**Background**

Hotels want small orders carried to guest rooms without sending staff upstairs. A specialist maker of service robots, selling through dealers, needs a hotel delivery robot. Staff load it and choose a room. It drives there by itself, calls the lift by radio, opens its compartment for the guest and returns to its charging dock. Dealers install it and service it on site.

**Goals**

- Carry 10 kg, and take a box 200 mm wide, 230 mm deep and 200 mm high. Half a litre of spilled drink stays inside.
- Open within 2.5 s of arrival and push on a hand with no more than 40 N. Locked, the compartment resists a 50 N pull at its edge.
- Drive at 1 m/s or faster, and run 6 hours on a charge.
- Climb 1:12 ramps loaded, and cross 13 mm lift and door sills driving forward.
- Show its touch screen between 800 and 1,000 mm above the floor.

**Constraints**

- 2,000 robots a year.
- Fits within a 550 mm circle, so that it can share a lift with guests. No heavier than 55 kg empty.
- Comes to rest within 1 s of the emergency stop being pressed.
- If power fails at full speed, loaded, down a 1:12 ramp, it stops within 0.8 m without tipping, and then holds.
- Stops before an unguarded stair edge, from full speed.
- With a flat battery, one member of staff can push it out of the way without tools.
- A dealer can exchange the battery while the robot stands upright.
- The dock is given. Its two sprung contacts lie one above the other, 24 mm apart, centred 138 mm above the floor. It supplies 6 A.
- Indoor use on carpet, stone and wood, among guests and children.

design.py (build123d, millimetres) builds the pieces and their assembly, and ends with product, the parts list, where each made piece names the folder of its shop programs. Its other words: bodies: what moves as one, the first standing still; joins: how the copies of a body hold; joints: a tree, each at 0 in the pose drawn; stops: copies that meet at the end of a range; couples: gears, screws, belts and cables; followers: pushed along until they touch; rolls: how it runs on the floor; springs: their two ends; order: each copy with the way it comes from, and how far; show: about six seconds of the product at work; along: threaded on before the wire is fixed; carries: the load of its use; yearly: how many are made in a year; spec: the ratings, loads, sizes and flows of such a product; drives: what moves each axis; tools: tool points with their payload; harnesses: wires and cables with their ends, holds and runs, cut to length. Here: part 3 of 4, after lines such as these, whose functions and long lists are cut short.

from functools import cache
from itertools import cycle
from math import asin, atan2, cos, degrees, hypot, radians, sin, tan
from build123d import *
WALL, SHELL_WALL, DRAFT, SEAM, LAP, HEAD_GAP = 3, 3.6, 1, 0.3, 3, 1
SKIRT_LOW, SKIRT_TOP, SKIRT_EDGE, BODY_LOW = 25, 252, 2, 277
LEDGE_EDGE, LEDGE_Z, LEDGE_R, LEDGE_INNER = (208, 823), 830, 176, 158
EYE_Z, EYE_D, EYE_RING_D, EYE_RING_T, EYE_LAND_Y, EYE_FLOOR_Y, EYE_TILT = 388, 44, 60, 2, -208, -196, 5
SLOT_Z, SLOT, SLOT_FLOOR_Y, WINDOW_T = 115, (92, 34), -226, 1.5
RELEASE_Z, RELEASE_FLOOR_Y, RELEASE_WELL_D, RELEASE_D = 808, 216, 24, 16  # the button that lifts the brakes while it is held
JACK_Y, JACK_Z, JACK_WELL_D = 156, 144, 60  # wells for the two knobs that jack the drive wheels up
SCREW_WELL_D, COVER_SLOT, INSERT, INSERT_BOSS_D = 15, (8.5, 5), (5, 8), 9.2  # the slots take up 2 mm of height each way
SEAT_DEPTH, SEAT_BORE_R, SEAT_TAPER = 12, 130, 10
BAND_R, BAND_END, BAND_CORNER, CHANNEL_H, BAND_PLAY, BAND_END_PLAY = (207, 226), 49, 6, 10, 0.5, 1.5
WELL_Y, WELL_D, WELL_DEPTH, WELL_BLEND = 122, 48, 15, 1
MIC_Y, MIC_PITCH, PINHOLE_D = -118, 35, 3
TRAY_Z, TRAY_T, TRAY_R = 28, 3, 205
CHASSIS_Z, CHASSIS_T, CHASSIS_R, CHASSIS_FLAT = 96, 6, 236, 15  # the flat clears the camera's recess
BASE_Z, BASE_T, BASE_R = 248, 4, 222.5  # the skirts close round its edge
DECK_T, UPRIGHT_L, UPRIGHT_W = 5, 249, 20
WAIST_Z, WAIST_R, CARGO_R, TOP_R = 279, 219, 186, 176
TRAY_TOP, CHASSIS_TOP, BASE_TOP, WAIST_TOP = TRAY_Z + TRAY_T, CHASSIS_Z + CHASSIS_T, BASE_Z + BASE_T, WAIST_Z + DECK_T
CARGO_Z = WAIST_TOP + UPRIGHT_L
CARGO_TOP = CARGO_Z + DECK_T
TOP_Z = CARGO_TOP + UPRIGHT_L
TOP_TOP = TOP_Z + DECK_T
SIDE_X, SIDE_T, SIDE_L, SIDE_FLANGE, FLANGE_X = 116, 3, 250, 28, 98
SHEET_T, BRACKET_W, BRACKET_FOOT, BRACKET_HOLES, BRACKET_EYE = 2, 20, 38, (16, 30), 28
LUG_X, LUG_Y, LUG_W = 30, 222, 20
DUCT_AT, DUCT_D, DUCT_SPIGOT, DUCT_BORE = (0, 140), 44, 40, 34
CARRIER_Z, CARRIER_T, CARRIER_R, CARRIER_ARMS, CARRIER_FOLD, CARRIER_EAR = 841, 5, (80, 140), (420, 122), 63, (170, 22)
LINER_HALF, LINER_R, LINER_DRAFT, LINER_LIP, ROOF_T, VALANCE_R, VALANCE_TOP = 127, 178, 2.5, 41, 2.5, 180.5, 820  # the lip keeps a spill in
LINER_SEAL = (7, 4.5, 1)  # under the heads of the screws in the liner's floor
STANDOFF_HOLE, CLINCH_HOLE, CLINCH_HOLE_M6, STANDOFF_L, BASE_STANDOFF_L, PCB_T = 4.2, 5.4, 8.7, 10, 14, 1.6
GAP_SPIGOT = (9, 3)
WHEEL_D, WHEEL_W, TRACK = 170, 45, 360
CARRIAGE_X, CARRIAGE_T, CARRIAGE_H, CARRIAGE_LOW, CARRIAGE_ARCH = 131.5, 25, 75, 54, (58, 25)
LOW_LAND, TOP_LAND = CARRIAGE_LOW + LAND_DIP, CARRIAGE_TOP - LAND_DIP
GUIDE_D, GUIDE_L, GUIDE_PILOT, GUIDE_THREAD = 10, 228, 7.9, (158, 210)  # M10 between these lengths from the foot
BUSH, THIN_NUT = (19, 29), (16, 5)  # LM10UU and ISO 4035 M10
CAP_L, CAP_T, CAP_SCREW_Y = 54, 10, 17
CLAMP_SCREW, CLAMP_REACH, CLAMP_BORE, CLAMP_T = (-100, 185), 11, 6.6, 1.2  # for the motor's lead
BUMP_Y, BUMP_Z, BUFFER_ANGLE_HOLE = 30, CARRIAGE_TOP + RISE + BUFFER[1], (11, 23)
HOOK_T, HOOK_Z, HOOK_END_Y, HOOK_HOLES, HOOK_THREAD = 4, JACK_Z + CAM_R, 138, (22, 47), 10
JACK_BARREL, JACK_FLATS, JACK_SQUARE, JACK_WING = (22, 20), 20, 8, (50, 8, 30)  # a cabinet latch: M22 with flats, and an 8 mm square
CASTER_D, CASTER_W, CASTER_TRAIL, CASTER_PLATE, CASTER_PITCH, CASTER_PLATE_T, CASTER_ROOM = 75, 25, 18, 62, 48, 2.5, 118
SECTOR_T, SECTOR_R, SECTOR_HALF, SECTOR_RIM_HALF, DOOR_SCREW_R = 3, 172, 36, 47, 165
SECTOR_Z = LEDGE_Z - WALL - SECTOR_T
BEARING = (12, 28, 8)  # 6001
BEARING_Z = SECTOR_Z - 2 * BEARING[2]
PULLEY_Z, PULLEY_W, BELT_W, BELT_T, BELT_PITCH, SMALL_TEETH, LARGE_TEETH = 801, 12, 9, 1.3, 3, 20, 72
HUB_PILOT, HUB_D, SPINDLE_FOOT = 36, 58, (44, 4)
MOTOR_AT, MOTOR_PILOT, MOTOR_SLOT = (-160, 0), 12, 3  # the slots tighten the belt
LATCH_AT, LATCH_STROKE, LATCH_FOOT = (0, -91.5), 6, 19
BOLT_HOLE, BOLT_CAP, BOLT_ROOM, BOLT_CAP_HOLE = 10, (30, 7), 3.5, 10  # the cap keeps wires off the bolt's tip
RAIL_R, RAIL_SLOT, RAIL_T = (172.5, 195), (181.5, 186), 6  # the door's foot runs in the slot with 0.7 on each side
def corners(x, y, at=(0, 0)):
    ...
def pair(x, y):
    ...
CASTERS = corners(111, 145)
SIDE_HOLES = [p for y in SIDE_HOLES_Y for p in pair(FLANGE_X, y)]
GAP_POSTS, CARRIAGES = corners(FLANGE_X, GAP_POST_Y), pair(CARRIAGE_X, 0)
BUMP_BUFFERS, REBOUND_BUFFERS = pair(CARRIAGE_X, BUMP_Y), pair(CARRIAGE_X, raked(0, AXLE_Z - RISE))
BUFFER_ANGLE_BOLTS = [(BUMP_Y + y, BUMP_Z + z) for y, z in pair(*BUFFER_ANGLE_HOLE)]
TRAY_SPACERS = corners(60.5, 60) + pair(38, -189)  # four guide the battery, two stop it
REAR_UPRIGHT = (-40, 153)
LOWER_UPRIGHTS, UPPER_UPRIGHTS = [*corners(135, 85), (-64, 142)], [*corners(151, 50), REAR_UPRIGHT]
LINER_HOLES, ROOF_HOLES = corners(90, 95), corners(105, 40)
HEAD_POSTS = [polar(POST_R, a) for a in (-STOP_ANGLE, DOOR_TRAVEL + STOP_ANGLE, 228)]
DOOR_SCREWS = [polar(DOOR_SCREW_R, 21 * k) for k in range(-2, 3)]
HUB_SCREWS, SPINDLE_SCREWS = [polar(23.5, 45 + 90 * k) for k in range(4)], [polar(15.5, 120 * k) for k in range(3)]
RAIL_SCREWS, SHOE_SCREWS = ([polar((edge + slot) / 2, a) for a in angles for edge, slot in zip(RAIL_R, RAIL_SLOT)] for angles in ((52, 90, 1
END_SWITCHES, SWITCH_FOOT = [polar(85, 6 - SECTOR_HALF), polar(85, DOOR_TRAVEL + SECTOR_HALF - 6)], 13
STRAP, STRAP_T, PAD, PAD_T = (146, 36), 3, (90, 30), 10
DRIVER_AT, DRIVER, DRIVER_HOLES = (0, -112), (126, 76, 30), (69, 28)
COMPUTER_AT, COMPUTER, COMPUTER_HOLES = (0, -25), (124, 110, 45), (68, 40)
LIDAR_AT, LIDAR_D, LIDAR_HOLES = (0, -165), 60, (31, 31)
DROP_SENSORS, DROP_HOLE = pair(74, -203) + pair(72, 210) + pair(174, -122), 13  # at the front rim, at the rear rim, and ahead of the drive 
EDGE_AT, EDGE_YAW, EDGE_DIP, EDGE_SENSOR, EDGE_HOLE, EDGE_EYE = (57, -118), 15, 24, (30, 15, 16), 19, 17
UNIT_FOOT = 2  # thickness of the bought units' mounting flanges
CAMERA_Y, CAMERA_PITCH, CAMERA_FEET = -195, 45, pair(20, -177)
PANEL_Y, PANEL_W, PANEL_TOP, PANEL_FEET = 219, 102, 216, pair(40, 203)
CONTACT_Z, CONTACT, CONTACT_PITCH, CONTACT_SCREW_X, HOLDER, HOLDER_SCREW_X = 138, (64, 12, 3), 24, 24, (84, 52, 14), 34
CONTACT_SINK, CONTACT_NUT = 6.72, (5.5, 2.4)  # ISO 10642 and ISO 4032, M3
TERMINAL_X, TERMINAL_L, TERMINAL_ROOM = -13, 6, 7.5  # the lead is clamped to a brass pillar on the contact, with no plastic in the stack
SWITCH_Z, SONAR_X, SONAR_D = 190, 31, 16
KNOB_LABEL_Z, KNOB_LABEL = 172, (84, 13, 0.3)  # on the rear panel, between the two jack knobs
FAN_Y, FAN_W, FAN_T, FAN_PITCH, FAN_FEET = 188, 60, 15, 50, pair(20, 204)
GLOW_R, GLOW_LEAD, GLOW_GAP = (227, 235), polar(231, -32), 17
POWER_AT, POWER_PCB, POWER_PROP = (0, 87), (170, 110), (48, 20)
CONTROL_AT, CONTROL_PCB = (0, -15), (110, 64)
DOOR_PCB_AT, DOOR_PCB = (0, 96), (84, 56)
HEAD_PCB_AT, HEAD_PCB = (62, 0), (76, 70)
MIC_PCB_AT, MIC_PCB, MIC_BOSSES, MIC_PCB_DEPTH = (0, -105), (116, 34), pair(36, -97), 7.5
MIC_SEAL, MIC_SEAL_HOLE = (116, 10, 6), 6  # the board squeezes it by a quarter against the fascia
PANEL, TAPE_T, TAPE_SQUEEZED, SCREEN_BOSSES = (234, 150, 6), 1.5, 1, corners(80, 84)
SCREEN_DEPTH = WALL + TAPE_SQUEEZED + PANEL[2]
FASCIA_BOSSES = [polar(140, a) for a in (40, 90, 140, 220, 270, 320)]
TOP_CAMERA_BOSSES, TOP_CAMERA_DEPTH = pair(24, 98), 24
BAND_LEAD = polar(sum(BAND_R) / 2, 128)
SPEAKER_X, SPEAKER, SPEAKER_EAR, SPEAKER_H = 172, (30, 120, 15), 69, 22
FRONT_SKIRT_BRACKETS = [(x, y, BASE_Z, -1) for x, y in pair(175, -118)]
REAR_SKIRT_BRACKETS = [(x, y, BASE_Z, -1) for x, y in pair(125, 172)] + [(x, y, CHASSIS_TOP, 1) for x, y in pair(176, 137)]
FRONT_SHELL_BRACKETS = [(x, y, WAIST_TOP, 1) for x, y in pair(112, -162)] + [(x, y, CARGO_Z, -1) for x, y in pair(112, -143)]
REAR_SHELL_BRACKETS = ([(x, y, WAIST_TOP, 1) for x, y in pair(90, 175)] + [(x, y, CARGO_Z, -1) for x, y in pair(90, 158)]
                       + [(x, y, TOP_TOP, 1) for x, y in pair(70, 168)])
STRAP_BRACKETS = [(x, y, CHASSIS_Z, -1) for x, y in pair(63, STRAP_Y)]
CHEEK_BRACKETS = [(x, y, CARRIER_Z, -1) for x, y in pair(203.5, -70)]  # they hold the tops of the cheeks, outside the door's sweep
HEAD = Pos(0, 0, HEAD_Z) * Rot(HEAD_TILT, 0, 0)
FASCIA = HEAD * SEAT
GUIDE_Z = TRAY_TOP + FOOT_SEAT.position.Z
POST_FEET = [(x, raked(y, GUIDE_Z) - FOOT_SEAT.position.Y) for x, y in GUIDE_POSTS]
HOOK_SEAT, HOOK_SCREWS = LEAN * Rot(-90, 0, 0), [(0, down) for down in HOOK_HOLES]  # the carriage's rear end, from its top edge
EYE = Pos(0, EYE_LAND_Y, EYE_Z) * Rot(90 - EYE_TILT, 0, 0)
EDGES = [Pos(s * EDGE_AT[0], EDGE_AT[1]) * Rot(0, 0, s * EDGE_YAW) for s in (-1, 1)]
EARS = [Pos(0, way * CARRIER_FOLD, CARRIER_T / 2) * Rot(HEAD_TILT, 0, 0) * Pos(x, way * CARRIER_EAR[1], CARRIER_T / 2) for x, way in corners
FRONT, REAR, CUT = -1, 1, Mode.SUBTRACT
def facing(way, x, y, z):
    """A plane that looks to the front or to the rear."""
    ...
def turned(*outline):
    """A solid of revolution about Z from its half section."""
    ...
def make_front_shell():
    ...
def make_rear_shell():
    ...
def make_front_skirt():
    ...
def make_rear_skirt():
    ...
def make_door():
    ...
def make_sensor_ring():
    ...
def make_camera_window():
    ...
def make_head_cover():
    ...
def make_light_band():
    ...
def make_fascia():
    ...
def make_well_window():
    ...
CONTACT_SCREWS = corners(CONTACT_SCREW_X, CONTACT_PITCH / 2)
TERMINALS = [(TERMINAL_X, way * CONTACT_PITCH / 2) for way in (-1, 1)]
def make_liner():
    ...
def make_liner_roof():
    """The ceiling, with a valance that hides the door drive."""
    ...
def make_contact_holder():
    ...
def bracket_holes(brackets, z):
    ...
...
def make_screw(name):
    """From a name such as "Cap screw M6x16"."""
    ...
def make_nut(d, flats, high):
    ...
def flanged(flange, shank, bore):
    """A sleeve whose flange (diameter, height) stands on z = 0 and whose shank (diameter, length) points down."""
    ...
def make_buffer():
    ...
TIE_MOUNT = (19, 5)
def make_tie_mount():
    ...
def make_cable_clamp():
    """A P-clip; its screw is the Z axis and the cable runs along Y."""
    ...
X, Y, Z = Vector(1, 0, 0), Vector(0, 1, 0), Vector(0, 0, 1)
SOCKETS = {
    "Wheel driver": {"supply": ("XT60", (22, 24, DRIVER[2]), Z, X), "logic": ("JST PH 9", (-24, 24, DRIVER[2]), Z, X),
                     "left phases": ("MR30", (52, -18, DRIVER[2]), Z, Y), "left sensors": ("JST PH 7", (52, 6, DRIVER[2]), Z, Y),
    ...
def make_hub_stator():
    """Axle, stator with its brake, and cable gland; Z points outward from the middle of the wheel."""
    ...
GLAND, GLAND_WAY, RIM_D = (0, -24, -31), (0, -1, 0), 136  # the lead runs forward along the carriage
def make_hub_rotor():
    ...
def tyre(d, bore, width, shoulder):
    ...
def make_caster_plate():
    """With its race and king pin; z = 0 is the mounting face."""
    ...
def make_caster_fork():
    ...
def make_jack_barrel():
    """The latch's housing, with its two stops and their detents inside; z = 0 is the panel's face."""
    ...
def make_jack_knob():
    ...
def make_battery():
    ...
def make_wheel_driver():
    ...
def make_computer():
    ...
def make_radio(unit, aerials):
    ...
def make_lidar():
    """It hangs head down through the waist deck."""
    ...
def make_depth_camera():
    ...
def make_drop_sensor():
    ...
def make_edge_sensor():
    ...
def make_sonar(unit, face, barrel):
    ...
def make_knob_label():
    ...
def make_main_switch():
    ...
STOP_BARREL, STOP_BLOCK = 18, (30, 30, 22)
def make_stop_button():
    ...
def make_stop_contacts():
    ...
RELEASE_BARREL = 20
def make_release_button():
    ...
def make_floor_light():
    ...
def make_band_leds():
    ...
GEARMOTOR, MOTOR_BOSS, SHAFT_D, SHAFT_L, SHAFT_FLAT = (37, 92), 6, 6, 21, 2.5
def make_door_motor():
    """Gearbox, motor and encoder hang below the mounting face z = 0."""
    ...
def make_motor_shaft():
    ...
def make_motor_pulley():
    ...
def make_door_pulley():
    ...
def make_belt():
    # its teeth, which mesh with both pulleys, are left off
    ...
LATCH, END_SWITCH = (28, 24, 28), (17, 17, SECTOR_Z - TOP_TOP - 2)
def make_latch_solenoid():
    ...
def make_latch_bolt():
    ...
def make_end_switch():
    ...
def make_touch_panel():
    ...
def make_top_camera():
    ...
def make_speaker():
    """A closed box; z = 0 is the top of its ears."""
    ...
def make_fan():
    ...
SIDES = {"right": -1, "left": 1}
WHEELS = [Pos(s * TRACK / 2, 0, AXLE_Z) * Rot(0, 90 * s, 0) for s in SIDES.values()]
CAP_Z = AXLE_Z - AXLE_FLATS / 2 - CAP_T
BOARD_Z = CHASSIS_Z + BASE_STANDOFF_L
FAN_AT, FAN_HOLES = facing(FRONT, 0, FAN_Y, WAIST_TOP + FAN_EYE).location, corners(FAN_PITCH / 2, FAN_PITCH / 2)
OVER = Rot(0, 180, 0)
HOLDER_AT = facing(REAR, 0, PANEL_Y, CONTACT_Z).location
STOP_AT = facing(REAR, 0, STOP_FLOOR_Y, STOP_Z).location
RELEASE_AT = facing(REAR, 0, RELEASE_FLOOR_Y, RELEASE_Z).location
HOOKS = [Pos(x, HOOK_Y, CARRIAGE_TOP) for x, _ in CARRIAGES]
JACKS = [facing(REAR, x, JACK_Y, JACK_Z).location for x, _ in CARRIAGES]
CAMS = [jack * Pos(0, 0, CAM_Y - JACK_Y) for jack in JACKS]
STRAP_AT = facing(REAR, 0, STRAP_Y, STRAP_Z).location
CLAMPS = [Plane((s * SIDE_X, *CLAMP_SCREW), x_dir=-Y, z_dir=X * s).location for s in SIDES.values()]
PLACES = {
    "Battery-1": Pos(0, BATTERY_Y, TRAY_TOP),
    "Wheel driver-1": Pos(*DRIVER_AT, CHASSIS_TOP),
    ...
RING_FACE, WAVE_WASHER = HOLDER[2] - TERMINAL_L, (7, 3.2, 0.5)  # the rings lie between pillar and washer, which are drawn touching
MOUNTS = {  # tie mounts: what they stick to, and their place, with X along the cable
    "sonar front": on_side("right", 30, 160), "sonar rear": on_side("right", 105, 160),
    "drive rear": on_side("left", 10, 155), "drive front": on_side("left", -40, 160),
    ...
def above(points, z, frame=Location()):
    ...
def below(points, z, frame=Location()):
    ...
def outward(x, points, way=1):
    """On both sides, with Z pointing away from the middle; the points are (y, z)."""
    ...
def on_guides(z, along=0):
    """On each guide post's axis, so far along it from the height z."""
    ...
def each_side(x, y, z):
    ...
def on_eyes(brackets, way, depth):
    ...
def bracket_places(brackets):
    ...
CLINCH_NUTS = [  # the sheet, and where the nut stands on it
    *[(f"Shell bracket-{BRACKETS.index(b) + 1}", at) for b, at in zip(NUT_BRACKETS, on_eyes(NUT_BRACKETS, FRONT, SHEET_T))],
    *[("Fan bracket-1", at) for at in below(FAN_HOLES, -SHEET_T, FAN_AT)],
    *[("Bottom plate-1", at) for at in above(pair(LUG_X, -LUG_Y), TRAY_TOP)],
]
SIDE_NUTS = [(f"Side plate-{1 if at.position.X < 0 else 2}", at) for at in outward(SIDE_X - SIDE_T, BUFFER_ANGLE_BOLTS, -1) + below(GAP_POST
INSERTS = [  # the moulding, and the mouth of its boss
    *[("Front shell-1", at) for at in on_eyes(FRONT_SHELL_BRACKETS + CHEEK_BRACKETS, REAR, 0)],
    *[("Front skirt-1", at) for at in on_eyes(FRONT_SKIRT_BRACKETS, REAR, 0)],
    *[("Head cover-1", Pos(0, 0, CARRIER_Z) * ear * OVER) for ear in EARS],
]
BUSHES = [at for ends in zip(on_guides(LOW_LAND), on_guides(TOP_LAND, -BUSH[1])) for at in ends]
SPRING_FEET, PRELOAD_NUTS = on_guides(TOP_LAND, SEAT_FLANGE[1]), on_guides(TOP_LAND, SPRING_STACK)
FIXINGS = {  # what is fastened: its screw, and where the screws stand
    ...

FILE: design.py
    "side plates": ("Button screw M6x10", above(SIDE_HOLES, CHASSIS_TOP + SIDE_T)),
    "axle caps": ("Button screw M6x20", below(beside(CARRIAGES, 0, CAP_SCREW_Y), CAP_Z)),
    "post feet": ("Button screw M4x8", below(FOOT_SCREWS, TRAY_Z)),
    "guide posts": ("Button screw M6x16", [at * OVER for at in on_guides(GUIDE_Z, -SIDE_T)]),
    "jack hooks": ("Button screw M5x12", [at for hook in HOOKS for at in above(HOOK_SCREWS, HOOK_T, hook * HOOK_SEAT)]),
    "jack cams": ("Flange screw M6x10", [cam * OVER for cam in CAMS]),
    "jack brackets": ("Button screw M5x8", above(JACK_FEET, CHASSIS_TOP + SIDE_T)),
    "buffer angles": ("Button screw M6x16", outward(SIDE_X + SIDE_T, BUFFER_ANGLE_BOLTS)),
    "bump buffers": ("Button screw M6x10", above(BUMP_BUFFERS, BUMP_Z + SIDE_T)),
    "rebound buffers": ("Button screw M6x10", below(REBOUND_BUFFERS, TRAY_Z)),
    "strap": ("Flange screw M4x10", on_eyes(STRAP_BRACKETS, REAR, STRAP_T)),
    "tray spacers": ("Button screw M6x16", below(TRAY_SPACERS, TRAY_Z)),
    "bottom plate": ("Button screw M6x20", above(TRAY_SPACERS, CHASSIS_TOP)),
    "driver": ("Button screw M4x6", above(corners(*DRIVER_HOLES, DRIVER_AT), CHASSIS_TOP + UNIT_FOOT)),
    "cable clamps": ("Button screw M3x6", [at * Pos(0, 0, 2 * CLAMP_T) for at in CLAMPS]),
    "drop sensors": ("Button screw M3x6", above(DROP_FEET, CHASSIS_TOP + UNIT_FOOT)),
    "depth camera": ("Button screw M3x6", above(pair(CAMERA_PITCH / 2, 0), SHEET_T, facing(REAR, 0, CAMERA_Y, SLOT_Z).location)),
    "camera bracket": ("Button screw M4x6", above(CAMERA_FEET, CHASSIS_TOP + SHEET_T)),
    "contacts": ("Countersunk screw M3x12", above(CONTACT_SCREWS, HOLDER[2] + CONTACT[2], HOLDER_AT)),
    "terminals": ("Countersunk screw M3x16", above(TERMINALS, HOLDER[2] + CONTACT[2], HOLDER_AT)),
    "contact holder": ("Tapping screw 2.9x9.5", below(pair(HOLDER_SCREW_X, 0), -SHEET_T, HOLDER_AT)),
    "rear panel": ("Button screw M4x6", above(PANEL_FEET, CHASSIS_TOP + SHEET_T)),
    "base boards": ("Button screw M3x6", above(BASE_BOARDS, BOARD_Z + PCB_T)),
    "strap brackets": ("Button screw M4x6", below(bracket_holes(BRACKETS, CHASSIS_Z), CHASSIS_Z - SHEET_T)),
    "chassis brackets": ("Button screw M4x6", above(bracket_holes(BRACKETS, CHASSIS_TOP), CHASSIS_TOP + SHEET_T)),
    "base brackets": ("Button screw M4x6", below(bracket_holes(BRACKETS, BASE_Z), BASE_Z - SHEET_T)),
    "waist brackets": ("Button screw M4x6", above(bracket_holes(BRACKETS, WAIST_TOP), WAIST_TOP + SHEET_T)),
    "cargo brackets": ("Button screw M4x6", below(bracket_holes(BRACKETS, CARGO_Z), CARGO_Z - SHEET_T)),
    "top brackets": ("Button screw M4x6", above(bracket_holes(BRACKETS, TOP_TOP), TOP_TOP + SHEET_T)),
    "cheek brackets": ("Button screw M4x6", below(bracket_holes(CHEEK_BRACKETS, CARRIER_Z), CARRIER_Z - SHEET_T)),
    "sensor brackets": ("Button screw M4x6", above(SENSOR_FEET, WAIST_TOP + SHEET_T)),
    "edge sensors": ("Button screw M3x6", [at for k in (1, 2) for at in above(pair(EDGE_HOLE, 0), UNIT_FOOT, PLACES[f"Edge sensor-{k}"])]),
    "gap posts": ("Flange screw M6x45", above(GAP_POSTS, WAIST_TOP)),
    "lower uprights": ("Button screw M6x16", below(LOWER_UPRIGHTS, WAIST_Z)),
    "cargo deck": ("Button screw M6x16", above(LOWER_UPRIGHTS, CARGO_TOP)),
    "upper uprights": ("Button screw M6x16", below(UPPER_UPRIGHTS, CARGO_Z)),
    "top deck": ("Button screw M6x16", above(UPPER_UPRIGHTS, TOP_TOP)),
    "computer": ("Button screw M4x6", above(corners(*COMPUTER_HOLES, COMPUTER_AT), WAIST_TOP + UNIT_FOOT)),
    "lidar and radios": ("Button screw M3x6", above(corners(*LIDAR_HOLES, LIDAR_AT) + RADIO_FEET, WAIST_TOP + UNIT_FOOT)),
    "fan": ("Cap screw M4x20", above(FAN_HOLES, FAN_T, FAN_AT)),
    "fan bracket": ("Button screw M4x6", above(FAN_FEET, WAIST_TOP + SHEET_T)),
    "liner": ("Button screw M4x8", above(LINER_HOLES, CARGO_TOP + WALL + LINER_SEAL[2])),
    "rail": ("Button screw M3x10", above(RAIL_SCREWS + SHOE_SCREWS, CARGO_TOP + RAIL_T)),
    "roof": ("Button screw M4x8", below(ROOF_HOLES, TOP_Z - ROOF_T)),
    "head posts": ("Button screw M5x16", below(HEAD_POSTS, TOP_Z)),
    "carrier": ("Button screw M5x16", above(HEAD_POSTS, CARRIER_Z + CARRIER_T)),
    "door motor": ("Button screw M3x10", above(MOTOR_FEET, TOP_TOP)),
    "spindle": ("Button screw M4x8", above(SPINDLE_SCREWS, TOP_TOP + SPINDLE_FOOT[1])),
    "latch and switches": ("Button screw M3x6", above(LATCH_FEET + SWITCH_FEET, TOP_TOP + UNIT_FOOT)),
    "door board": ("Button screw M3x6", above(board_holes(DOOR_PCB, DOOR_PCB_AT), TOP_Z + STANDOFF_L + PCB_T)),
    "hub": ("Cap screw M4x25", above(HUB_SCREWS, SECTOR_Z + SECTOR_T)),
    "bolt cap": ("Button screw M3x10", above(BOLT_CAP_SCREWS, SECTOR_Z + SECTOR_T + BOLT_CAP[1])),
    "bearings": ("Button screw M5x12", above([(0, 0)], SECTOR_Z + 1.2)),
    "door": ("Button screw M3x6", above(DOOR_SCREWS, LEDGE_Z)),  # locked by a dry nylon patch
    "screen plate": ("Tapping screw 2.9x9.5", below(SCREEN_BOSSES, -SCREEN_DEPTH - SHEET_T, FASCIA)),
    "head board": ("Button screw M3x6", below(board_holes(HEAD_PCB, HEAD_PCB_AT), -SCREEN_DEPTH - STANDOFF_L - PCB_T, FASCIA)),
    "microphones": ("Tapping screw 2.2x6.5", below(MIC_BOSSES, -MIC_PCB_DEPTH - PCB_T, FASCIA)),
    "top camera": ("Tapping screw 2.9x9.5", below(TOP_CAMERA_BOSSES, -TOP_CAMERA_DEPTH - PCB_T, FASCIA)),
    "fascia": ("Tapping screw 2.9x9.5", below(FASCIA_BOSSES, -SEAT_DEPTH - WALL, FASCIA)),
    "speakers": ("Tapping screw 2.9x9.5", below(corners(SPEAKER_X, SPEAKER_EAR), SPEAKER_H - UNIT_FOOT, HEAD)),
    "head": ("Button screw M4x12", [Pos(0, 0, CARRIER_Z) * ear * Pos(0, 0, -CARRIER_T) * OVER for ear in EARS]),
    "front shell": ("Flange screw M4x10", on_eyes(FRONT_SHELL_BRACKETS + CHEEK_BRACKETS, REAR, SHEET_T)),
    "front skirt": ("Flange screw M4x10", on_eyes(FRONT_SKIRT_BRACKETS, REAR, SHEET_T)),
    "rear shell": ("Flange screw M4x10", on_eyes(REAR_SHELL_BRACKETS, REAR, WALL)),
    "rear skirt": ("Flange screw M4x10", on_eyes(REAR_SKIRT_BRACKETS, REAR, WALL)),
    "skirt lugs": ("Button screw M4x8", below(pair(LUG_X, -LUG_Y), SKIRT_LOW + 0.5)),
}


def screws(name):
    return [place * make_screw(name) for screw, places in FIXINGS.values() if screw == name for place in places]


def screws_of(*jobs):
    """The names of the screws that do these jobs."""
    names, count = {}, {}
    for job, (screw, places) in FIXINGS.items():
        names[job] = [f"{screw}-{count.get(screw, 0) + k + 1}" for k in range(len(places))]
        count[screw] = count.get(screw, 0) + len(places)
    return [name for job in jobs for name in names[job]]


def copies(piece, places):
    return [place * piece for place in places]


if __name__ == "__main__":
    assembly = Compound(children=[
        Pos(0, 0, CHASSIS_Z) * make_chassis_plate(),  # Chassis plate-1

        Pos(0, 0, TRAY_Z) * make_bottom_plate(),  # Bottom plate-1
        *copies(make_tray_spacer(), above(TRAY_SPACERS, TRAY_TOP)),  # Tray spacer
        *copies(make_side_plate(), each_side(SIDE_X, 0, CHASSIS_TOP)),  # Side plate
        *copies(flanged((11, 4), (CLINCH_HOLE_M6, 0.9), 6), [at for _, at in SIDE_NUTS]),  # Clinch nut M6
        *copies(make_caster_plate(), above(CASTERS, CHASSIS_Z)),  # Caster plate
        *copies(make_caster_fork(), above(CASTERS, CHASSIS_Z)),  # Caster fork
        *copies(tyre(CASTER_D, 8.1, CASTER_W, 6), [Pos(x, y + CASTER_TRAIL, CASTER_D / 2) * Rot(0, 90, 0) for x, y in CASTERS]),  # Caster wheel
        *copies(make_hub_stator(), WHEELS),  # Hub motor stator
        *copies(make_hub_rotor(), WHEELS),  # Hub motor rotor
        *copies(tyre(WHEEL_D, RIM_D, WHEEL_W, 8), WHEELS),  # Tyre
        *copies(make_wheel_carriage(), above(CARRIAGES, CARRIAGE_LOW)),  # Wheel carriage
        *copies(make_axle_cap(), above(CARRIAGES, CAP_Z)),  # Axle cap
        *copies(stepped((BUSH[0] - 0.03, BUSH[1]), bore=GUIDE_D + 0.04), BUSHES),  # Ball bushing
        *copies(make_post_foot(), above(POST_FEET, TRAY_TOP)),  # Post foot
        *copies(make_guide_post(), on_guides(GUIDE_Z)),  # Guide post
        *copies(make_spring_seat(), on_guides(TOP_LAND) + [at * OVER for at in PRELOAD_NUTS]),  # Spring seat
        *copies(make_spring(), SPRING_FEET),  # Suspension spring
        *copies(make_nut(GUIDE_D, *THIN_NUT), PRELOAD_NUTS + [at * Pos(0, 0, THIN_NUT[1]) for at in PRELOAD_NUTS]),  # Thin nut M10
        *copies(make_buffer_angle(), each_side(SIDE_X, BUMP_Y, BUMP_Z)),  # Buffer angle
        *copies(make_buffer(), below(BUMP_BUFFERS, BUMP_Z) + above(REBOUND_BUFFERS, TRAY_TOP)),  # Buffer
        *copies(make_jack_hook(), HOOKS),  # Jack hook
        *copies(make_jack_bracket(), above(pair(CARRIAGE_X, JACK_Y), CHASSIS_TOP)),  # Jack bracket
        *copies(make_jack_barrel(), JACKS),  # Jack barrel
        *copies(make_jack_knob(), JACKS),  # Jack knob
        *copies(make_nut(JACK_BARREL[0], 27, 5), [jack * Pos(0, 0, -SIDE_T) * OVER for jack in JACKS]),  # Jack nut
        *copies(make_jack_cam(), CAMS),  # Jack cam
        PLACES["Battery-1"] * make_battery(),  # Battery-1
        STRAP_AT * make_battery_strap(),  # Battery strap-1
        STRAP_AT * Pos(0, 0, -PAD_T) * make_battery_pad(),  # Battery pad-1
        PLACES["Wheel driver-1"] * make_wheel_driver(),  # Wheel driver-1
        Pos(*POWER_AT, BOARD_Z) * make_power_board(),  # Power board-1
        Pos(*CONTROL_AT, BOARD_Z) * make_control_board(),  # Control board-1
        *copies(make_drop_sensor(), above(DROP_SENSORS, CHASSIS_TOP)),  # Drop sensor
        PLACES["Depth camera-1"] * make_depth_camera(),  # Depth camera-1
        Pos(0, CAMERA_Y, CHASSIS_TOP) * make_camera_bracket(),  # Camera bracket-1
        Pos(0, 0, CHASSIS_Z - 2.5) * make_floor_light(),  # Floor light-1
        Pos(0, PANEL_Y, CHASSIS_TOP) * make_rear_panel(),  # Rear panel-1
        facing(REAR, 0, PANEL_Y, KNOB_LABEL_Z).location * make_knob_label(),  # Knob label-1
        HOLDER_AT * make_contact_holder(),  # Contact holder-1
        *copies(make_charging_contact(), above(beside([(0, 0)], 0, CONTACT_PITCH / 2), HOLDER[2], HOLDER_AT)),  # Charging contact
        *copies(make_nut(3, CONTACT_NUT[0], TERMINAL_L), below(TERMINALS, HOLDER[2], HOLDER_AT)),  # Terminal pillar
        *copies(tube(*WAVE_WASHER), below(TERMINALS, RING_FACE, HOLDER_AT)),  # Wave washer M3
        *copies(make_nut(3, *CONTACT_NUT), below(CONTACT_SCREWS, HOLDER[2] - WALL, HOLDER_AT) + below(TERMINALS, RING_FACE - WAVE_WASHER[2], HOLDER_AT)),  # Nut M3
        facing(REAR, 0, PANEL_Y, SWITCH_Z).location * make_main_switch(),  # Main switch-1
        *copies(make_sonar("Rear sonar", 21, SONAR_D), [PLACES[f"Rear sonar-{k}"] for k in (1, 2)]),  # Rear sonar
        *copies(make_nut(SONAR_D, 20, 4), [PLACES[f"Rear sonar-{k}"] * Pos(0, 0, -SHEET_T) * OVER for k in (1, 2)]),  # Rear sonar nut
        Pos(0, 0, BASE_Z) * make_base_deck(),  # Base deck-1
        *copies(make_gap_post(), above(GAP_POSTS, BASE_TOP - GAP_SPIGOT[1])),  # Gap post
        Pos(*DUCT_AT, BASE_Z - 1) * make_cable_duct(),  # Cable duct-1
        Pos(0, 0, WAIST_Z) * make_waist_deck(),  # Waist deck-1
        Pos(0, 0, CARGO_Z) * make_cargo_deck(),  # Cargo deck-1
        Pos(0, 0, TOP_Z) * make_top_deck(),  # Top deck-1
        *copies(make_upright(), above(LOWER_UPRIGHTS, WAIST_TOP) + above(UPPER_UPRIGHTS, CARGO_TOP)),  # Upright
        *copies(make_shell_bracket(), bracket_places(BRACKETS)),  # Shell bracket
        *copies(make_cheek_bracket(), bracket_places(CHEEK_BRACKETS)),  # Cheek bracket
        *copies(turned((2, -INSERT[1]), (INSERT[0] / 2, -INSERT[1]), (INSERT[0] / 2, 0), (2, 0)), [at for _, at in INSERTS]),  # Insert M4
        *copies(flanged((7.9, 2), (CLINCH_HOLE, 0.9), 4), [at for _, at in CLINCH_NUTS]),  # Clinch nut M4
        PLACES["Computer-1"] * make_computer(),  # Computer-1
        PLACES["Lidar-1"] * make_lidar(),  # Lidar-1
        *copies(make_sensor_bracket(), [Pos(0, 0, WAIST_TOP) * edge for edge in EDGES]),  # Sensor bracket
        *copies(make_edge_sensor(), [PLACES[f"Edge sensor-{k}"] for k in (1, 2)]),  # Edge sensor
        PLACES["Radio-1"] * make_radio("Radio", (-18, 18)),  # Radio-1
        PLACES["Lift radio-1"] * make_radio("Lift radio", (0,)),  # Lift radio-1
        Pos(0, FAN_Y, WAIST_TOP) * make_fan_bracket(),  # Fan bracket-1
        FAN_AT * make_fan(),  # Fan-1
        Pos(0, 0, CARGO_TOP) * make_liner(),  # Liner-1
        *copies(tube(*LINER_SEAL), above(LINER_HOLES, CARGO_TOP + WALL)),  # Liner seal
        Pos(0, 0, TOP_Z - ROOF_T) * make_liner_roof(),  # Liner roof-1
        Pos(0, 0, CARGO_TOP) * make_door_rail(),  # Door rail-1
        Pos(0, 0, CARGO_TOP) * make_door_shoe(),  # Door shoe-1
        Pos(0, 0, TOP_TOP - SPINDLE_PILOT) * make_door_spindle(),  # Door spindle-1
        *copies(tube(17.1, BEARING[0], BEARING[2]), [Pos(0, 0, BEARING_Z + k * BEARING[2]) for k in (0, 1)]),  # Bearing inner ring
        *copies(tube(BEARING[1], 17.2, BEARING[2]), [Pos(0, 0, BEARING_Z + k * BEARING[2]) for k in (0, 1)]),  # Bearing outer ring
        Pos(0, 0, SECTOR_Z) * tube(15, 5.3, 1.2),  # Bearing washer-1
        Pos(0, 0, PULLEY_Z) * make_door_hub(),  # Door hub-1
        Pos(0, 0, PULLEY_Z) * make_door_pulley(),  # Door pulley-1
        Pos(0, 0, SECTOR_Z) * make_door_sector(),  # Door sector-1
        Pos(*LATCH_AT, SECTOR_Z + SECTOR_T) * make_bolt_cap(),  # Bolt cap-1
        Location() * make_door(),  # Door-1
        Pos(*MOTOR_AT, TOP_Z) * make_door_motor(),  # Door motor-1
        Pos(*MOTOR_AT, TOP_Z) * make_motor_shaft(),  # Door motor shaft-1
        Pos(*MOTOR_AT, PULLEY_Z) * make_motor_pulley(),  # Motor pulley-1
        Pos(MOTOR_AT[0] - SHAFT_FLAT - 5, 0, PULLEY_Z - 3.5) * Rot(0, -90, 0) * turned((0, -5), (1.15, -5), (1.5, -4.6), (1.5, 0), (0, 0)),  # Set screw M3x5-1
        Pos(0, 0, PULLEY_Z + (PULLEY_W - BELT_W) / 2) * make_belt(),  # Belt-1
        Pos(*LATCH_AT, TOP_TOP) * make_latch_solenoid(),  # Latch solenoid-1
        Pos(*LATCH_AT, TOP_TOP) * make_latch_bolt(),  # Latch bolt-1
        *copies(make_end_switch(), above(END_SWITCHES, TOP_TOP)),  # End switch
        Pos(*DOOR_PCB_AT, TOP_Z + STANDOFF_L) * make_door_board(),  # Door board-1
        *copies(make_head_post(), above(HEAD_POSTS, TOP_TOP)),  # Head post
        *copies(make_stop_sleeve(), above(HEAD_POSTS[:2], TOP_TOP)),  # Stop sleeve
        Pos(0, 0, CARRIER_Z) * make_head_carrier(),  # Head carrier-1
        HEAD * make_head_cover(),  # Head cover-1
        HEAD * make_light_band(),  # Light band-1
        HEAD * Pos(0, 0, CHANNEL_H) * make_band_leds(),  # Band LED strip-1
        *copies(make_speaker(), [HEAD * at for at in each_side(SPEAKER_X, 0, SPEAKER_H)]),  # Speaker
        FASCIA * make_fascia(),  # Fascia-1
        FASCIA * Pos(0, WELL_Y, -WELL_DEPTH) * make_well_window(),  # Well window-1
        FASCIA * Pos(0, 0, -WALL - TAPE_T) * make_screen_gasket(),  # Screen gasket-1
        PLACES["Touch panel-1"] * make_touch_panel(),  # Touch panel-1
        FASCIA * Pos(0, 0, -SCREEN_DEPTH - SHEET_T) * make_screen_plate(),  # Screen plate-1
        FASCIA * Pos(*HEAD_PCB_AT, -SCREEN_DEPTH - STANDOFF_L) * OVER * make_head_board(),  # Head board-1
        FASCIA * Pos(*MIC_PCB_AT, -MIC_PCB_DEPTH - PCB_T) * make_microphone_board(),  # Microphone board-1
        FASCIA * Pos(0, MIC_Y, -WALL - MIC_SEAL[2]) * make_microphone_seal(),  # Microphone seal-1
        PLACES["Top camera-1"] * make_top_camera(),  # Top camera-1
        *copies(tube(STANDOFF_HOLE, 3, BASE_STANDOFF_L), above(BASE_BOARDS, CHASSIS_Z)),  # Standoff M3x14
        *copies(tube(STANDOFF_HOLE, 3, STANDOFF_L), above(board_holes(DOOR_PCB, DOOR_PCB_AT), TOP_Z)
                + below(board_holes(HEAD_PCB, HEAD_PCB_AT), -SCREEN_DEPTH, FASCIA)),  # Standoff M3x10
        *copies(make_tie_mount(), [place for _, place in MOUNTS.values()]),  # Tie mount
        *copies(make_cable_clamp(), CLAMPS),  # Cable clamp
        Location() * make_front_shell(),  # Front shell-1
        Location() * make_rear_shell(),  # Rear shell-1
        Location() * make_front_skirt(),  # Front skirt-1
        Location() * make_rear_skirt(),  # Rear skirt-1
        EYE * make_sensor_ring(),  # Sensor ring-1
        PLACES["Front sonar-1"] * make_sonar("Front sonar", EYE_D - 2, 30),  # Front sonar-1
        PLACES["Front sonar-1"] * Pos(0, 0, -SHELL_WALL) * OVER * make_nut(30, 36, 5),  # Front sonar nut-1
        facing(FRONT, 0, SLOT_FLOOR_Y, SLOT_Z).location * make_camera_window(),  # Camera window-1
        STOP_AT * make_stop_button(),  # Stop button-1
        STOP_AT * Pos(0, 0, -SHELL_WALL) * OVER * make_nut(22, 27, 5),  # Stop button nut-1
        STOP_AT * make_stop_contacts(),  # Stop contacts-1
        RELEASE_AT * make_release_button(),  # Release button-1
        RELEASE_AT * Pos(0, 0, -SHELL_WALL) * OVER * make_nut(RELEASE_D, 19, 3),  # Release button nut-1
        *screws("Button screw M3x6"),  # Button screw M3x6
        *screws("Button screw M3x10"),  # Button screw M3x10
        *screws("Button screw M4x6"),  # Button screw M4x6
        *screws("Button screw M4x8"),  # Button screw M4x8
        *screws("Button screw M4x12"),  # Button screw M4x12
        *screws("Button screw M5x8"),  # Button screw M5x8
        *screws("Button screw M5x12"),  # Button screw M5x12
        *screws("Button screw M5x16"),  # Button screw M5x16
        *screws("Button screw M6x10"),  # Button screw M6x10
        *screws("Button screw M6x16"),  # Button screw M6x16
        *screws("Button screw M6x20"),  # Button screw M6x20
        *screws("Cap screw M4x20"),  # Cap screw M4x20
        *screws("Cap screw M4x25"),  # Cap screw M4x25
        *screws("Countersunk screw M3x12"),  # Countersunk screw M3x12
        *screws("Countersunk screw M3x16"),  # Countersunk screw M3x16
        *screws("Flange screw M4x10"),  # Flange screw M4x10
        *screws("Flange screw M6x10"),  # Flange screw M6x10
        *screws("Flange screw M6x45"),  # Flange screw M6x45
        *screws("Tapping screw 2.2x6.5"),  # Tapping screw 2.2x6.5
        *screws("Tapping screw 2.9x9.5"),  # Tapping screw 2.9x9.5
    ])


# ======== Wiring
# Rails   VBAT    battery, 25.2 V, behind the 25 A fuse; charged from DOCK through a 10 A fuse, a switch and diodes, 6 A
#         DRIVE   VBAT behind the contactor, 16 A: the wheel driver's bridges. DOOR24 is DRIVE behind a 2 A fuse, 0.8 A: the door's bridge
#         +24V    VBAT behind a 5 A fuse and the main switch, 3.3 A: the converters and AUX24
#         AUX24   +24V behind a 2 A fuse, 1.1 A: the logic of wheel driver and door board, the bolt, the end switches, SAFE1 and SAFE2
#         SAFE1   AUX24 behind the first stop relay, 0.6 A: the contactor's coil, the precharge and the driver's first torque enable
#         SAFE2   AUX24 behind the second stop relay, 0.6 A: the driver's second torque enable and, through a contact of the first relay, the brakes
#         PUSH24  VBAT behind a 2 A fuse, 0.6 A: the release button, which lifts the brakes with the main switch off too
#         +12V    converter, 2.3 A: the computer, which feeds lidar, depth camera, front sonar, radios and fan on their own leads
#         HEAD12  converter, 1.4 A: the head board, and through it screen, speakers and light band
#         +5V     converter, from +24V or from the dock, 1 A: the control board, and through it edge and drop sensors, rear sonars and floor light
# Wheels  by the motor leads: phases, Hall sensors and encoders reach the wheel driver, the brakes' coils the power board
# Door    motor and encoder reach the door board's bridge by the door motor lead; bolt and end switches by the latch loom
# Stop    by the trunk, in two channels. Each contact (RUN1, RUN2) opens a stop input of the wheel driver and a relay of its own on the power
#         board, which cuts SAFE1 or SAFE2 at once; either takes the wheels' torque away and drops both brakes. The control
#         board reads both contacts and both rails; a rail that is not down after a stop, or at power-on, bars the next start
# Start   the contactor closes once a resistor has charged DRIVE; if the bleeder does not draw DRIVE down while it is open, the robot does not start
# Charge  the switch is off unless the control board holds ADMIT high. The dock powers that board, with the main switch off or the pack flat
#         too; it reads the dock's voltage, the current both ways and the pack's thermistor
# Stairs  the control board stops the robot by itself: from full speed on the edge sensors, from 0.3 m/s on the drop sensors, which is its
#         limit until it has reached floor that the edge sensors have seen
# CAN     control board, wheel driver, computer and door board; the screen is on the trunk's network cable

PINS = {  # nets from pin 1 onward
    "battery": "GND BAT", "thermistor": "WARM GND", "drive": "GND DRIVE", "dock": "GND DOCK", "switch": "SWITCH +24V",
    "logic": "AUX24 GND CANH CANL RUN1 SAFE1 GND SAFE2 RUN2", "brake": "BRAKE GND", "computer": "+12V GND CANH CANL",
    "link": "+5V GND VOLTS AMPS BUS DOCKED WARM ADMIT PRECHARGE ENABLE FREE STOP WATCH1 WATCH2 CANH CANL",
    "door": "DOOR24 GND CANH CANL AUX24", "head": "HEAD12 GND", "stop": "AUX24 RUN1 RUN2 AUX24", "release": "PUSH24 RELEASE",
    **{f"drop {k}": f"+5V GND DROP{k}" for k in range(1, 7)}, "glow": "+5V GLOW_LOW", "sonar 1": "+5V GND ECHO1", "sonar 2": "+5V GND ECHO2",
    "edge 1": "+5V GND EDGE1_TX EDGE1_RX", "edge 2": "+5V GND EDGE2_TX EDGE2_RX",
    "motor": "MOTOR_A MOTOR_B +3V3 GND ENC_A ENC_B", "bolt": "AUX24 BOLT", "end 1": "AUX24 GND SHUT", "end 2": "AUX24 GND OPEN",
    "screen": "HEAD12 GND LEFT RIGHT GND SOUND PIXELS", "speaker 1": "RIGHT_P RIGHT_N", "speaker 2": "LEFT_P LEFT_N", "band": "+5V GND BAND",
    "microphones": "+3V3 GND CLOCK DATA0 DATA1 SCL SDA DUSK",
}
SHARED = {"trunk": ("door", "head", "stop", "release"), "rear": ("sonar 1", "sonar 2", "drop 3", "drop 4"), "edges": ("edge 1", "edge 2"),
          "right": ("drop 1", "drop 5"), "left": ("drop 2", "drop 6"), "latch": ("bolt", "end 1", "end 2"), "speakers": ("speaker 2", "speaker 1")}
PINS.update({plug: " ".join(PINS[branch] for branch in branches) for plug, branches in SHARED.items()})
SUPPLIES = "BAT DRIVE DOCK SWITCH +24V AUX24 SAFE1 SAFE2 PUSH24 RELEASE BRAKE DOOR24 +12V HEAD12 +5V +3V3 MOTOR_A LEFT_P RIGHT_P".split()
RETURNS = "GND GLOW_LOW BOLT MOTOR_B LEFT_N RIGHT_N".split()


def on_board(board, ref, **more):
    return {"board": f"{board} board-1", "ref": ref, **more}


def wire_end(copy, by, at, out, row, frame=Location(), **more):
    plane = Plane(frame * Plane(at, x_dir=row, z_dir=out).location)
    return {"on": copy, "by": by, "at": plane.origin, "out": plane.z_dir, "row": plane.x_dir, **more}


def on_unit(copy, socket="port", **more):
    return wire_end(copy, *SOCKETS[copy.rsplit("-", 1)[0]][socket], PLACES[copy], **more)


def on_mount(name, bundle):
    k = list(MOUNTS).index(name)
    plane = Plane(MOUNTS[name][1]).offset(TIE_MOUNT[1] + bundle / 2)
    return {"tie": f"Tie mount-{k + 1}", "at": plane.origin, "along": plane.x_dir}


def wires(nets, a, b, size, amps, skipped=0):
    """Pin for pin from one end to another; at the first end they follow the pins that are skipped."""
    colours = cycle(("yellow", "green", "white", "blue", "grey", "brown"))
    return [[net, f"{a}.{skipped + k}", f"{b}.{k}", f"{size} {'red' if net in SUPPLIES else 'black' if net in RETURNS else next(colours)}",
             amps if net in SUPPLIES + RETURNS else 0.02] for k, net in enumerate(nets.split(), 1)]


def branches(plug, size, *amps):
    """The wires from a shared plug to the ends that are named for its branches."""
    found = []
    for branch, current in zip(SHARED[plug], amps):
        found += wires(PINS[branch], plug, branch, size, current, len(found))
    return found


def jumper(name, after, a, way, b, nets, size, amps, cover=None, holds=None):
    return {"name": name, "after": after, "ends": {"a": a, "b": b}, "holds": holds or {},
            "runs": [{"via": ["a", *way, "b"], **({"cover": cover} if cover else {})}], "wires": wires(nets, "a", "b", size, amps)}


def motor_lead(k, side):
    s = SIDES[side]
    return {  # the cores leave the gland as one round cable, here as a close row
        "name": f"{side.capitalize()} motor lead", "after": "Cable clamp-2",
        "ends": {"motor": wire_end(f"Hub motor stator-{k}", "lead", GLAND, GLAND_WAY, X, WHEELS[k - 1], pitch=0.5),
                 **{plug: on_unit("Wheel driver-1", f"{side} {plug}", keyed="too short for the other side") for plug in ("phases", "sensors")},
                 "brake": on_board("Power", f"J{9 + k}", keyed="too short for the other side")},
        "holds": {"clamp": {"by": f"Cable clamp-{k}", "at": (CLAMPS[k - 1] * Pos(CLAMP_REACH, 0, CLAMP_BORE / 2 + CLAMP_T)).position, "along": Z},
                  "fork": {"at": (s * 60, -116, 175), "along": (-0.3 * s, 0.3, -1)}, "tie": on_mount(f"{side} brake", 2.8)},
        "runs": [{"via": ["motor", 165, (s * 149, -72, 85), (s * 130, -100, 108), "clamp", 135, (s * 114, -136, 216), (s * 78, -136, 212), "fork"], "cover": "sleeve"},
                 ["fork", 40, "phases"], ["fork", 45, "sensors"], ["fork", 130, (s * 60, -75, 150), "tie", 70, (s * 70, 20, 132), "brake"]],
        "wires": [[f"PHASE_{phase}", f"motor.{pin}", f"phases.{pin}", f"AWG18 silicone {colour}", 8]
                  for pin, phase, colour in zip((1, 2, 3), "UVW", ("yellow", "green", "blue"))]
        + wires("+5V GND HALL_U HALL_V HALL_W WHEEL_A WHEEL_B", "motor", "sensors", "AWG26 flex", 0.1, 3)
        + wires(PINS["brake"], "motor", "brake", "AWG24 flex", 0.3, 10)}


def front_loom(k, side):
    s, (rim, flank) = SIDES[side], SHARED[side]
    loom = {
        "name": f"{side.capitalize()} front loom", "after": BASE_BUILT,
        "ends": {side: on_board("Control", f"J{1 + k}", keyed="cut to length"),
                 **{f"drop {n}": on_unit(f"Drop sensor-{n}", keyed="cut to length") for n in (k, k + 4)}},
        "holds": {"side": on_mount(f"{side} loom", 3.8), "tie": on_mount(f"{side} front", 3.5)},
        "runs": [[side, 108, (s * 45, -30, 142), "side", 115, (s * 81, -125, 116), "tie", 100, (s * 162, -136, 138), flank],
                 ["tie", 125, (s * 128, -162, 126), (s * 95, -190, 145), rim]],
        "wires": branches(side, "AWG26", 0.02, 0.02)}
    if side == "right":
        loom["ends"].update(glow=on_board("Control", "J4"), strip=wire_end("Floor light-1", "lead", (*GLOW_LEAD, CHASSIS_Z + 7.5), Z, X, pitch=1.6))
        loom["runs"] += [["glow", 80, (-52, -34, 138), "side"], ["tie", 85, (-138, -172, 122), "strip"]]
        loom["wires"] += wires(PINS["glow"], "glow", "strip", "AWG24", 0.6)
    return loom


def in_duct(x, y):
    return [(DUCT_AT[0] + x, DUCT_AT[1] + y, z) for z in (BASE_Z, WAIST_TOP)]


def in_head(x, y, depth):
    return (FASCIA * Pos(x, y, -depth)).position


TRUNK_OFF, BASE_BUILT = UPRIGHT_W / 2 + 6, "Rear sonar nut-2"
HARNESSES = [
    motor_lead(1, "right"), motor_lead(2, "left"),
    jumper("Battery lead", "Battery-1", on_unit("Battery-1", "supply"), [110, (-34, 150, 158)], on_board("Power", "J1", keyed="pins on the board"),
           PINS["battery"], "AWG12 silicone", 19),
    jumper("Thermistor lead", "Battery-1", on_unit("Battery-1", "thermistor"), [90, (6, 152, 140)], on_board("Power", "J9"), PINS["thermistor"], "AWG26", 0.02, "twisted"),
    jumper("Drive supply", BASE_BUILT, on_board("Power", "J2", keyed="sockets on the board"), [150, (60, 88, 166), "drive rear", 52, "drive front", 135, (62, -80, 184)],
           on_unit("Wheel driver-1", "supply"), PINS["drive"], "AWG12 silicone", 16, holds={name: on_mount(name, 9.2) for name in ("drive rear", "drive front")}),
    jumper("Driver logic lead", BASE_BUILT, on_board("Power", "J6"), [165, (-25, 15, 148), (-24, -62, 160)], on_unit("Wheel driver-1", "logic"),
           PINS["logic"], "AWG24", 0.15, "twisted"),
    jumper("Board link", BASE_BUILT, on_board("Power", "J5"), [70, (22, 24, 146)], on_board("Control", "J1"), PINS["link"], "AWG24", 1),
    jumper("Switch lead", BASE_BUILT, on_board("Power", "J4"), [105, (14, 146, 176)],
           wire_end("Main switch-1", "spade 4.8", (0, PANEL_Y - 17, SWITCH_Z), -Y, X, pitch=7), PINS["switch"], "AWG20", 3.3),
    {"name": "Dock lead", "after": BASE_BUILT,
     "ends": {"plug": on_board("Power", "J3"),
              **{pole: wire_end(f"Terminal pillar-{k + 1}", "ring M3", (*TERMINALS[k], RING_FACE), X, -Z, HOLDER_AT) for k, pole in enumerate(("minus", "plus"))}},
     "holds": {"tie": on_mount("dock", 6.4)},
     "runs": [{"via": ["plug", 100, (-72, 134, 156), "tie"], "cover": "sleeve"},
              {"via": ["tie", 84, (-20, 200, 118), "minus"], "cover": "sleeve"},
              {"via": ["tie", 94, (-20, 200, 134), "plus"], "cover": "sleeve"}],
     "wires": [["GND", "plug.1", "minus.1", "AWG16 silicone black", 6], ["DOCK", "plug.2", "plus.1", "AWG16 silicone red", 6]]},
    {"name": "Rear loom", "after": BASE_BUILT,
     "ends": {"rear": on_board("Control", "J5"), **{f"sonar {k}": on_unit(f"Rear sonar-{k}", keyed="cut to length") for k in (1, 2)},
              **{f"drop {k}": on_unit(f"Drop sensor-{k}", keyed="cut to length") for k in (3, 4)}},
     "holds": {"sonar front": on_mount("sonar front", 5), "sonar rear": on_mount("sonar rear", 5), "panel": on_mount("panel", 2.5)},
     "runs": [{"via": ["rear", 100, (-70, -5, 152), "sonar front", 78, "sonar rear"], "cover": "tape"},
              ["sonar rear", 135, (-55, 152, 184), "sonar 1"], ["sonar rear", 205, (-50, 150, 200), (15, 166, 202), "sonar 2"],
              {"via": ["sonar rear", 135, (-90, 150, 158), (-80, 185, 150), "drop 3"], "cover": "sleeve"},
              {"via": ["sonar rear", 165, (-86, 150, 165), (-50, 195, 170), "panel", 110, (55, 206, 160), "drop 4"], "cover": "sleeve"}],
     "wires": branches("rear", "AWG26", 0.02, 0.02, 0.02, 0.02)},
    front_loom(1, "right"), front_loom(2, "left"),
    {"name": "Depth camera cable", "after": "@waist deck", "ends": {"a": on_unit("Depth camera-1"), "b": on_unit("Computer-1", "camera")},
     "holds": {name: on_mount(name, 4) for name in ("camera deck", "camera front", "camera rear")},
     "runs": [["a", 125, (34, -198, 210), "camera deck", 135, "camera front", 100, "camera rear", 320, (60, 125, 212), *in_duct(8, 6), (12, 115, 312), "b"]],
     "cables": [{"kind": "USB cable", "d": 4, "from": "a", "to": "b", "amps": 0.6}]},
    jumper("Computer lead", "@waist deck", on_board("Power", "J7"), [251, (45, 132, 180), *in_duct(3, -8), (-4, 112, 303), "tie", 58],
           on_unit("Computer-1", "supply"), PINS["computer"], "AWG22", 2.3, "twisted", {"tie": on_mount("computer", 3.7)}),
    {"name": "Edge sensor loom", "after": "@waist deck",
     "ends": {"edges": on_board("Control", "J6"), **{f"edge {k}": on_unit(f"Edge sensor-{k}", keyed="cut to length") for k in (1, 2)}},
     "holds": {name: on_mount(f"edge {name}", 3.6) for name in ("base", "rear", "front", "middle")},
     "runs": [{"via": ["edges", 150, (62, 10, 172), "base", 328, (60, 132, 196), *in_duct(11, -3), (50, 112, 318), "rear", 118, "front"], "cover": "sleeve"},
              ["front", 120, (82, -118, 330), "edge 2"], ["front", 115, (55, -95, 295), "middle", 110, (-45, -125, 332), "edge 1"]],
     "wires": branches("edges", "AWG26", 0.1, 0.1)},
    jumper("Lidar lead", "@waist deck", on_unit("Lidar-1"), [70, (0, -109, 315)], on_unit("Computer-1", "lidar"), "+5V GND LIDAR_TX LIDAR_RX SPIN", "AWG26", 0.4),
    jumper("Radio lead", "@waist deck", on_unit("Radio-1"), [100, (105, -12, 315)], on_unit("Computer-1", "radio"), "+5V GND USB_P USB_N WAKE", "AWG26", 0.6, "twisted"),
    jumper("Lift radio lead", "@waist deck", on_unit("Lift radio-1"), [100, (-105, -12, 315)], on_unit("Computer-1", "lift"), "+5V GND LIFT_TX LIFT_RX MODE BUSY", "AWG26", 0.2),
    jumper("Fan lead", "@waist deck", wire_end("Fan-1", "lead", (FAN_W / 2, FAN_Y - FAN_T / 2, WAIST_TOP + 22), X, Z, pitch=1.2), [90, (48, 155, 296), "tie", 80],
           on_unit("Computer-1", "fan"), "+12V GND", "AWG26", 0.1, holds={"tie": on_mount("fan", 2)}),
    jumper("Front sonar lead", "@front shell", on_unit("Front sonar-1"), [220, (60, -130, 350)], on_unit("Computer-1", "sonar"), "+5V GND PING ECHO", "AWG26", 0.02, "sleeve"),
    jumper("Door motor lead", "@top deck", wire_end("Door motor-1", "lead", (*MOTOR_AT, TOP_Z - GEARMOTOR[1]), -Z, X, pitch=1.2),
           [150, (-170, 35, 668), (-162, 68, 695), "upright", 150, (-142, 72, 808), "deck", 70, (-55, 102, 820)], on_board("Door", "J2"), PINS["motor"], "AWG26", 0.5, "sleeve",
           {"upright": {"tie": "Upright-8", "at": Vector(*UPPER_UPRIGHTS[2], 750) + Y * (UPRIGHT_W / 2 + 2.5), "along": Z}, "deck": on_mount("door motor", 4)}),

    {"name": "Latch loom", "after": "@top deck",
     "ends": {"latch": on_board("Door", "J3"), "bolt": wire_end("Latch solenoid-1", "lead", (0, LATCH_AT[1] + LATCH[1] / 2, TOP_TOP + 7), Y, X, pitch=1.2),
              **{f"end {k}": wire_end(f"End switch-{k}", "lead", (x + s * END_SWITCH[0] / 2, y, TOP_TOP + 7), X * s, Y, pitch=1.2)
                 for k, s, (x, y) in zip((1, 2), (1, -1), END_SWITCHES)}},
     "holds": {name: on_mount(name, 3) for name in ("latch side", "latch front")},
     "runs": [["latch", 88, (28, 58, 818), "latch side", 80, (50, -40, 799), "latch front", 40, "bolt"], ["latch front", 65, "end 1"], ["latch", 63, (36, 60, 817), "end 2"]],
     "wires": branches("latch", "AWG26", 0.22, 0.01, 0.01)},
    {"name": "Trunk", "after": "Head carrier-1",
     "ends": {"trunk": on_board("Power", "J8"), "door": on_board("Door", "J1"), "head": on_board("Head", "J1"),
              "stop": wire_end("Stop contacts-1", "ferrule", (0, -STOP_BLOCK[1] / 2, -32), -Y, X, STOP_AT, pitch=7),
              "release": wire_end("Release button-1", "spade 2.8", (0, 0, -RELEASE_BARREL - 6), -Z, X, RELEASE_AT, pitch=7),
              "computer": on_unit("Computer-1", "screen"), "screen": on_unit("Touch panel-1", "network")},
     "holds": {**{f"lower {k}": {"tie": "Upright-5", "at": Vector(*LOWER_UPRIGHTS[4], z) + X * TRUNK_OFF, "along": Z} for k, z in ((1, 385), (2, 465))},
               **{f"upper {k}": {"tie": "Upright-10", "at": Vector(*REAR_UPRIGHT, z) + Y * TRUNK_OFF, "along": Z} for k, z in ((1, 600), (2, 680), (3, 760))}},
     "runs": [{"via": ["trunk", 330, (62, 112, 175), (8, 138, 212), *in_duct(-6, 2), "lower 1", 81, "lower 2", 150, (-42, 170, 536), "upper 1", 81, "upper 2", 81, "upper 3"],
               "cover": "braid"},
              ["computer", 142, (-44, 112, 325), "lower 1"], {"via": ["upper 1", 220, (30, 172, 660), "stop"], "cover": "sleeve"},
              {"via": ["upper 3", 130, (-34, 168, 800), (-28, 142, 832), "door"], "cover": "twisted"},
              {"via": ["upper 3", 122, (-36, 175, 795), (-33, 168, 818), (-16, 148, 818), "release"], "cover": "sleeve"},
              {"via": ["upper 3", 320, (-38, 176, 800), (10, 170, 860), (60, 110, 865), (52, 45, 858), "head"], "cover": "sleeve"},
              ["upper 3", 280, (-46, 174, 800), (-75, 185, 860), (-65, 120, 892), "screen"]],
     "wires": branches("trunk", "AWG22", 0.8, 1.4, 0.05, 0.6), "cables": [{"kind": "Cat6", "d": 5.5, "from": "computer", "to": "screen"}]},
    jumper("Screen lead", "Top camera-1", on_board("Head", "J2"), [70, in_head(14, 0, 44)], on_unit("Touch panel-1", "head board"), PINS["screen"], "AWG26", 0.75),
    jumper("Microphone lead", "Top camera-1", on_board("Microphone", "J1"), [75, in_head(-24, -82, 32)], on_unit("Touch panel-1", "microphones"), PINS["microphones"], "AWG28", 0.02),
    jumper("Top camera lead", "Top camera-1", on_unit("Top camera-1"), [65, in_head(-14, 70, 34)], on_unit("Touch panel-1", "camera"), "+5V GND USB_P USB_N", "AWG28", 0.2, "twisted"),
    jumper("Light band lead", "Top camera-1", on_board("Head", "J4"), [156, in_head(125, 70, 48)],
           wire_end("Band LED strip-1", "lead", (*BAND_LEAD, CHANNEL_H - WALL - 1), -Z, X, HEAD, pitch=1.2), PINS["band"], "AWG26", 0.6, "sleeve"),
    {"name": "Speaker loom", "after": "Top camera-1",
     "ends": {"speakers": on_board("Head", "J3"),
              **{f"speaker {k}": wire_end(f"Speaker-{k}", "lead", (s * (SPEAKER_X - SPEAKER[0] / 2), -20, SPEAKER_H - 4), X * -s, Y, HEAD, pitch=1.2)
                 for k, s in enumerate(SIDES.values(), 1)}},
     "holds": {"tie": on_mount("speaker", 2)},
     "runs": [{"via": ["speakers", 75, in_head(115, -16, 44), "speaker 2"], "cover": "twisted"},
              {"via": ["speakers", 143, in_head(65, -25, 42), "tie", 127, "speaker 1"], "cover": "twisted"}],
     "wires": branches("speakers", "AWG26", 0.6, 0.6)},
]


# ======== The product

def numbered(piece, *numbers):
    return [f"{piece}-{k}" for k in numbers]


def made(material, finish, *names):
    return {name: {"folder": name.lower().replace(" ", "_"), "material": material, "finish": finish} for name in names}


def bought(name, material, finish, grams, threads=()):
    return {"bought": name, "material": material, "finish": finish, "grams": grams, **({"threads": list(threads)} if threads else {})}


def thread(d, start, end, pitch=None, male=False):
    return {"male": male, "d": d, "pitch": pitch or PITCH[d], "from": start, "to": end}


WHITE, BLACK, ALUMINIUM, STEEL = "#eef0ee plastic", "black plastic", "aluminium 6061-T6", "mild steel S235"
HUB_MOTOR = "brushless hub motor 24 V 200 W, 6 N m, with spring-applied 5 N m brake, Hall sensors, 4096 count encoder and 170 x 45 solid tyre"
CASTER = "swivel castor 75 x 25, 96 high, soft polyurethane tread, ball races, 500 N"
DOOR_MOTOR = "spur gear motor 37 mm, centre shaft, 24 V 12 W, 100:1, 1 N m, with Hall encoder"
SOLENOID = "solenoid bolt 24 V 5 W, 6 mm stroke, spring thrown, with hand release tab"
JACK = "wing knob cabinet latch M22 without its tongue, half a turn, with a stop and a spring detent at each end"
STOP = "emergency stop switch 22 mm, latching, 2 NC contacts 24 V 3 A"
PIECES = {
    **made("ABS", WHITE, "Head cover", "Fascia", "Front shell", "Rear shell", "Front skirt", "Rear skirt", "Door", "Liner", "Liner roof"),
    **made("PC", "#18c4ff plastic", "Light band"),
    **made("PC-ABS V0", BLACK, "Contact holder"),
    **made("acrylic", BLACK, "Well window", "Camera window"),
    **made("acrylic", "#c8b018 plastic", "Sensor ring"),
    **made(STEEL, "zinc steel", "Chassis plate", "Bottom plate", "Side plate", "Buffer angle", "Battery strap", "Door sector",
           "Post foot", "Jack hook", "Jack bracket"),
    **made("structural steel S355", "zinc steel", "Axle cap", "Jack cam"),
    **made(STEEL, "#0c2f6e paint", "Base deck"),
    **made("steel DC01", "zinc steel", "Shell bracket", "Cheek bracket", "Sensor bracket", "Camera bracket", "Fan bracket"),
    **made("steel DC01", "dark grey paint", "Rear panel"),
    **made("aluminium 5052-H32", "aluminium", "Cargo deck", "Top deck", "Head carrier", "Screen plate"),
    **made("aluminium 5052-H32", "black anodised aluminium", "Waist deck"),
    **made("aluminium 6063-T6", "aluminium", "Upright"),
    **made(ALUMINIUM, "aluminium", "Wheel carriage", "Tray spacer", "Head post", "Door hub", "Bolt cap"),
    **made(ALUMINIUM, "black anodised aluminium", "Gap post"),
    **made("free-cutting steel 11SMnPb30", "zinc steel", "Door spindle"),
    **made("hardened shaft steel", "steel", "Guide post"),
    **made("acetal (POM)", BLACK, "Spring seat", "Cable duct", "Door rail", "Door shoe"),
    **made("spring steel", "blackened steel", "Suspension spring"),
    **made("brass C260", "nickel", "Charging contact"),
    **made("foam", "black rubber", "Battery pad", "Screen gasket", "Microphone seal"),
    **made("rubber EPDM", "black rubber", "Stop sleeve"),
    **made("FR4", "green plastic", "Power board", "Control board", "Door board", "Head board", "Microphone board"),
    "Hub motor stator": bought(HUB_MOTOR, STEEL, "steel", 2000),
    "Hub motor rotor": bought(HUB_MOTOR, ALUMINIUM, "aluminium", 1150),
    "Tyre": bought(HUB_MOTOR, "rubber", "dark grey rubber", 420),
    "Caster plate": bought(CASTER, STEEL, "zinc steel", 110),
    "Caster fork": bought(CASTER, STEEL, "zinc steel", 120),
    "Caster wheel": bought(CASTER, "TPU", "grey rubber", 115),
    "Ball bushing": bought("linear ball bearing LM10UU, 10 x 19 x 29", "bearing steel 100Cr6", "steel", 30),
    "Buffer": bought("rubber buffer 20 x 25, M6 female", "rubber NR", "black rubber", 16, [thread(6, (0, 0, 0), (0, 0, 9))]),
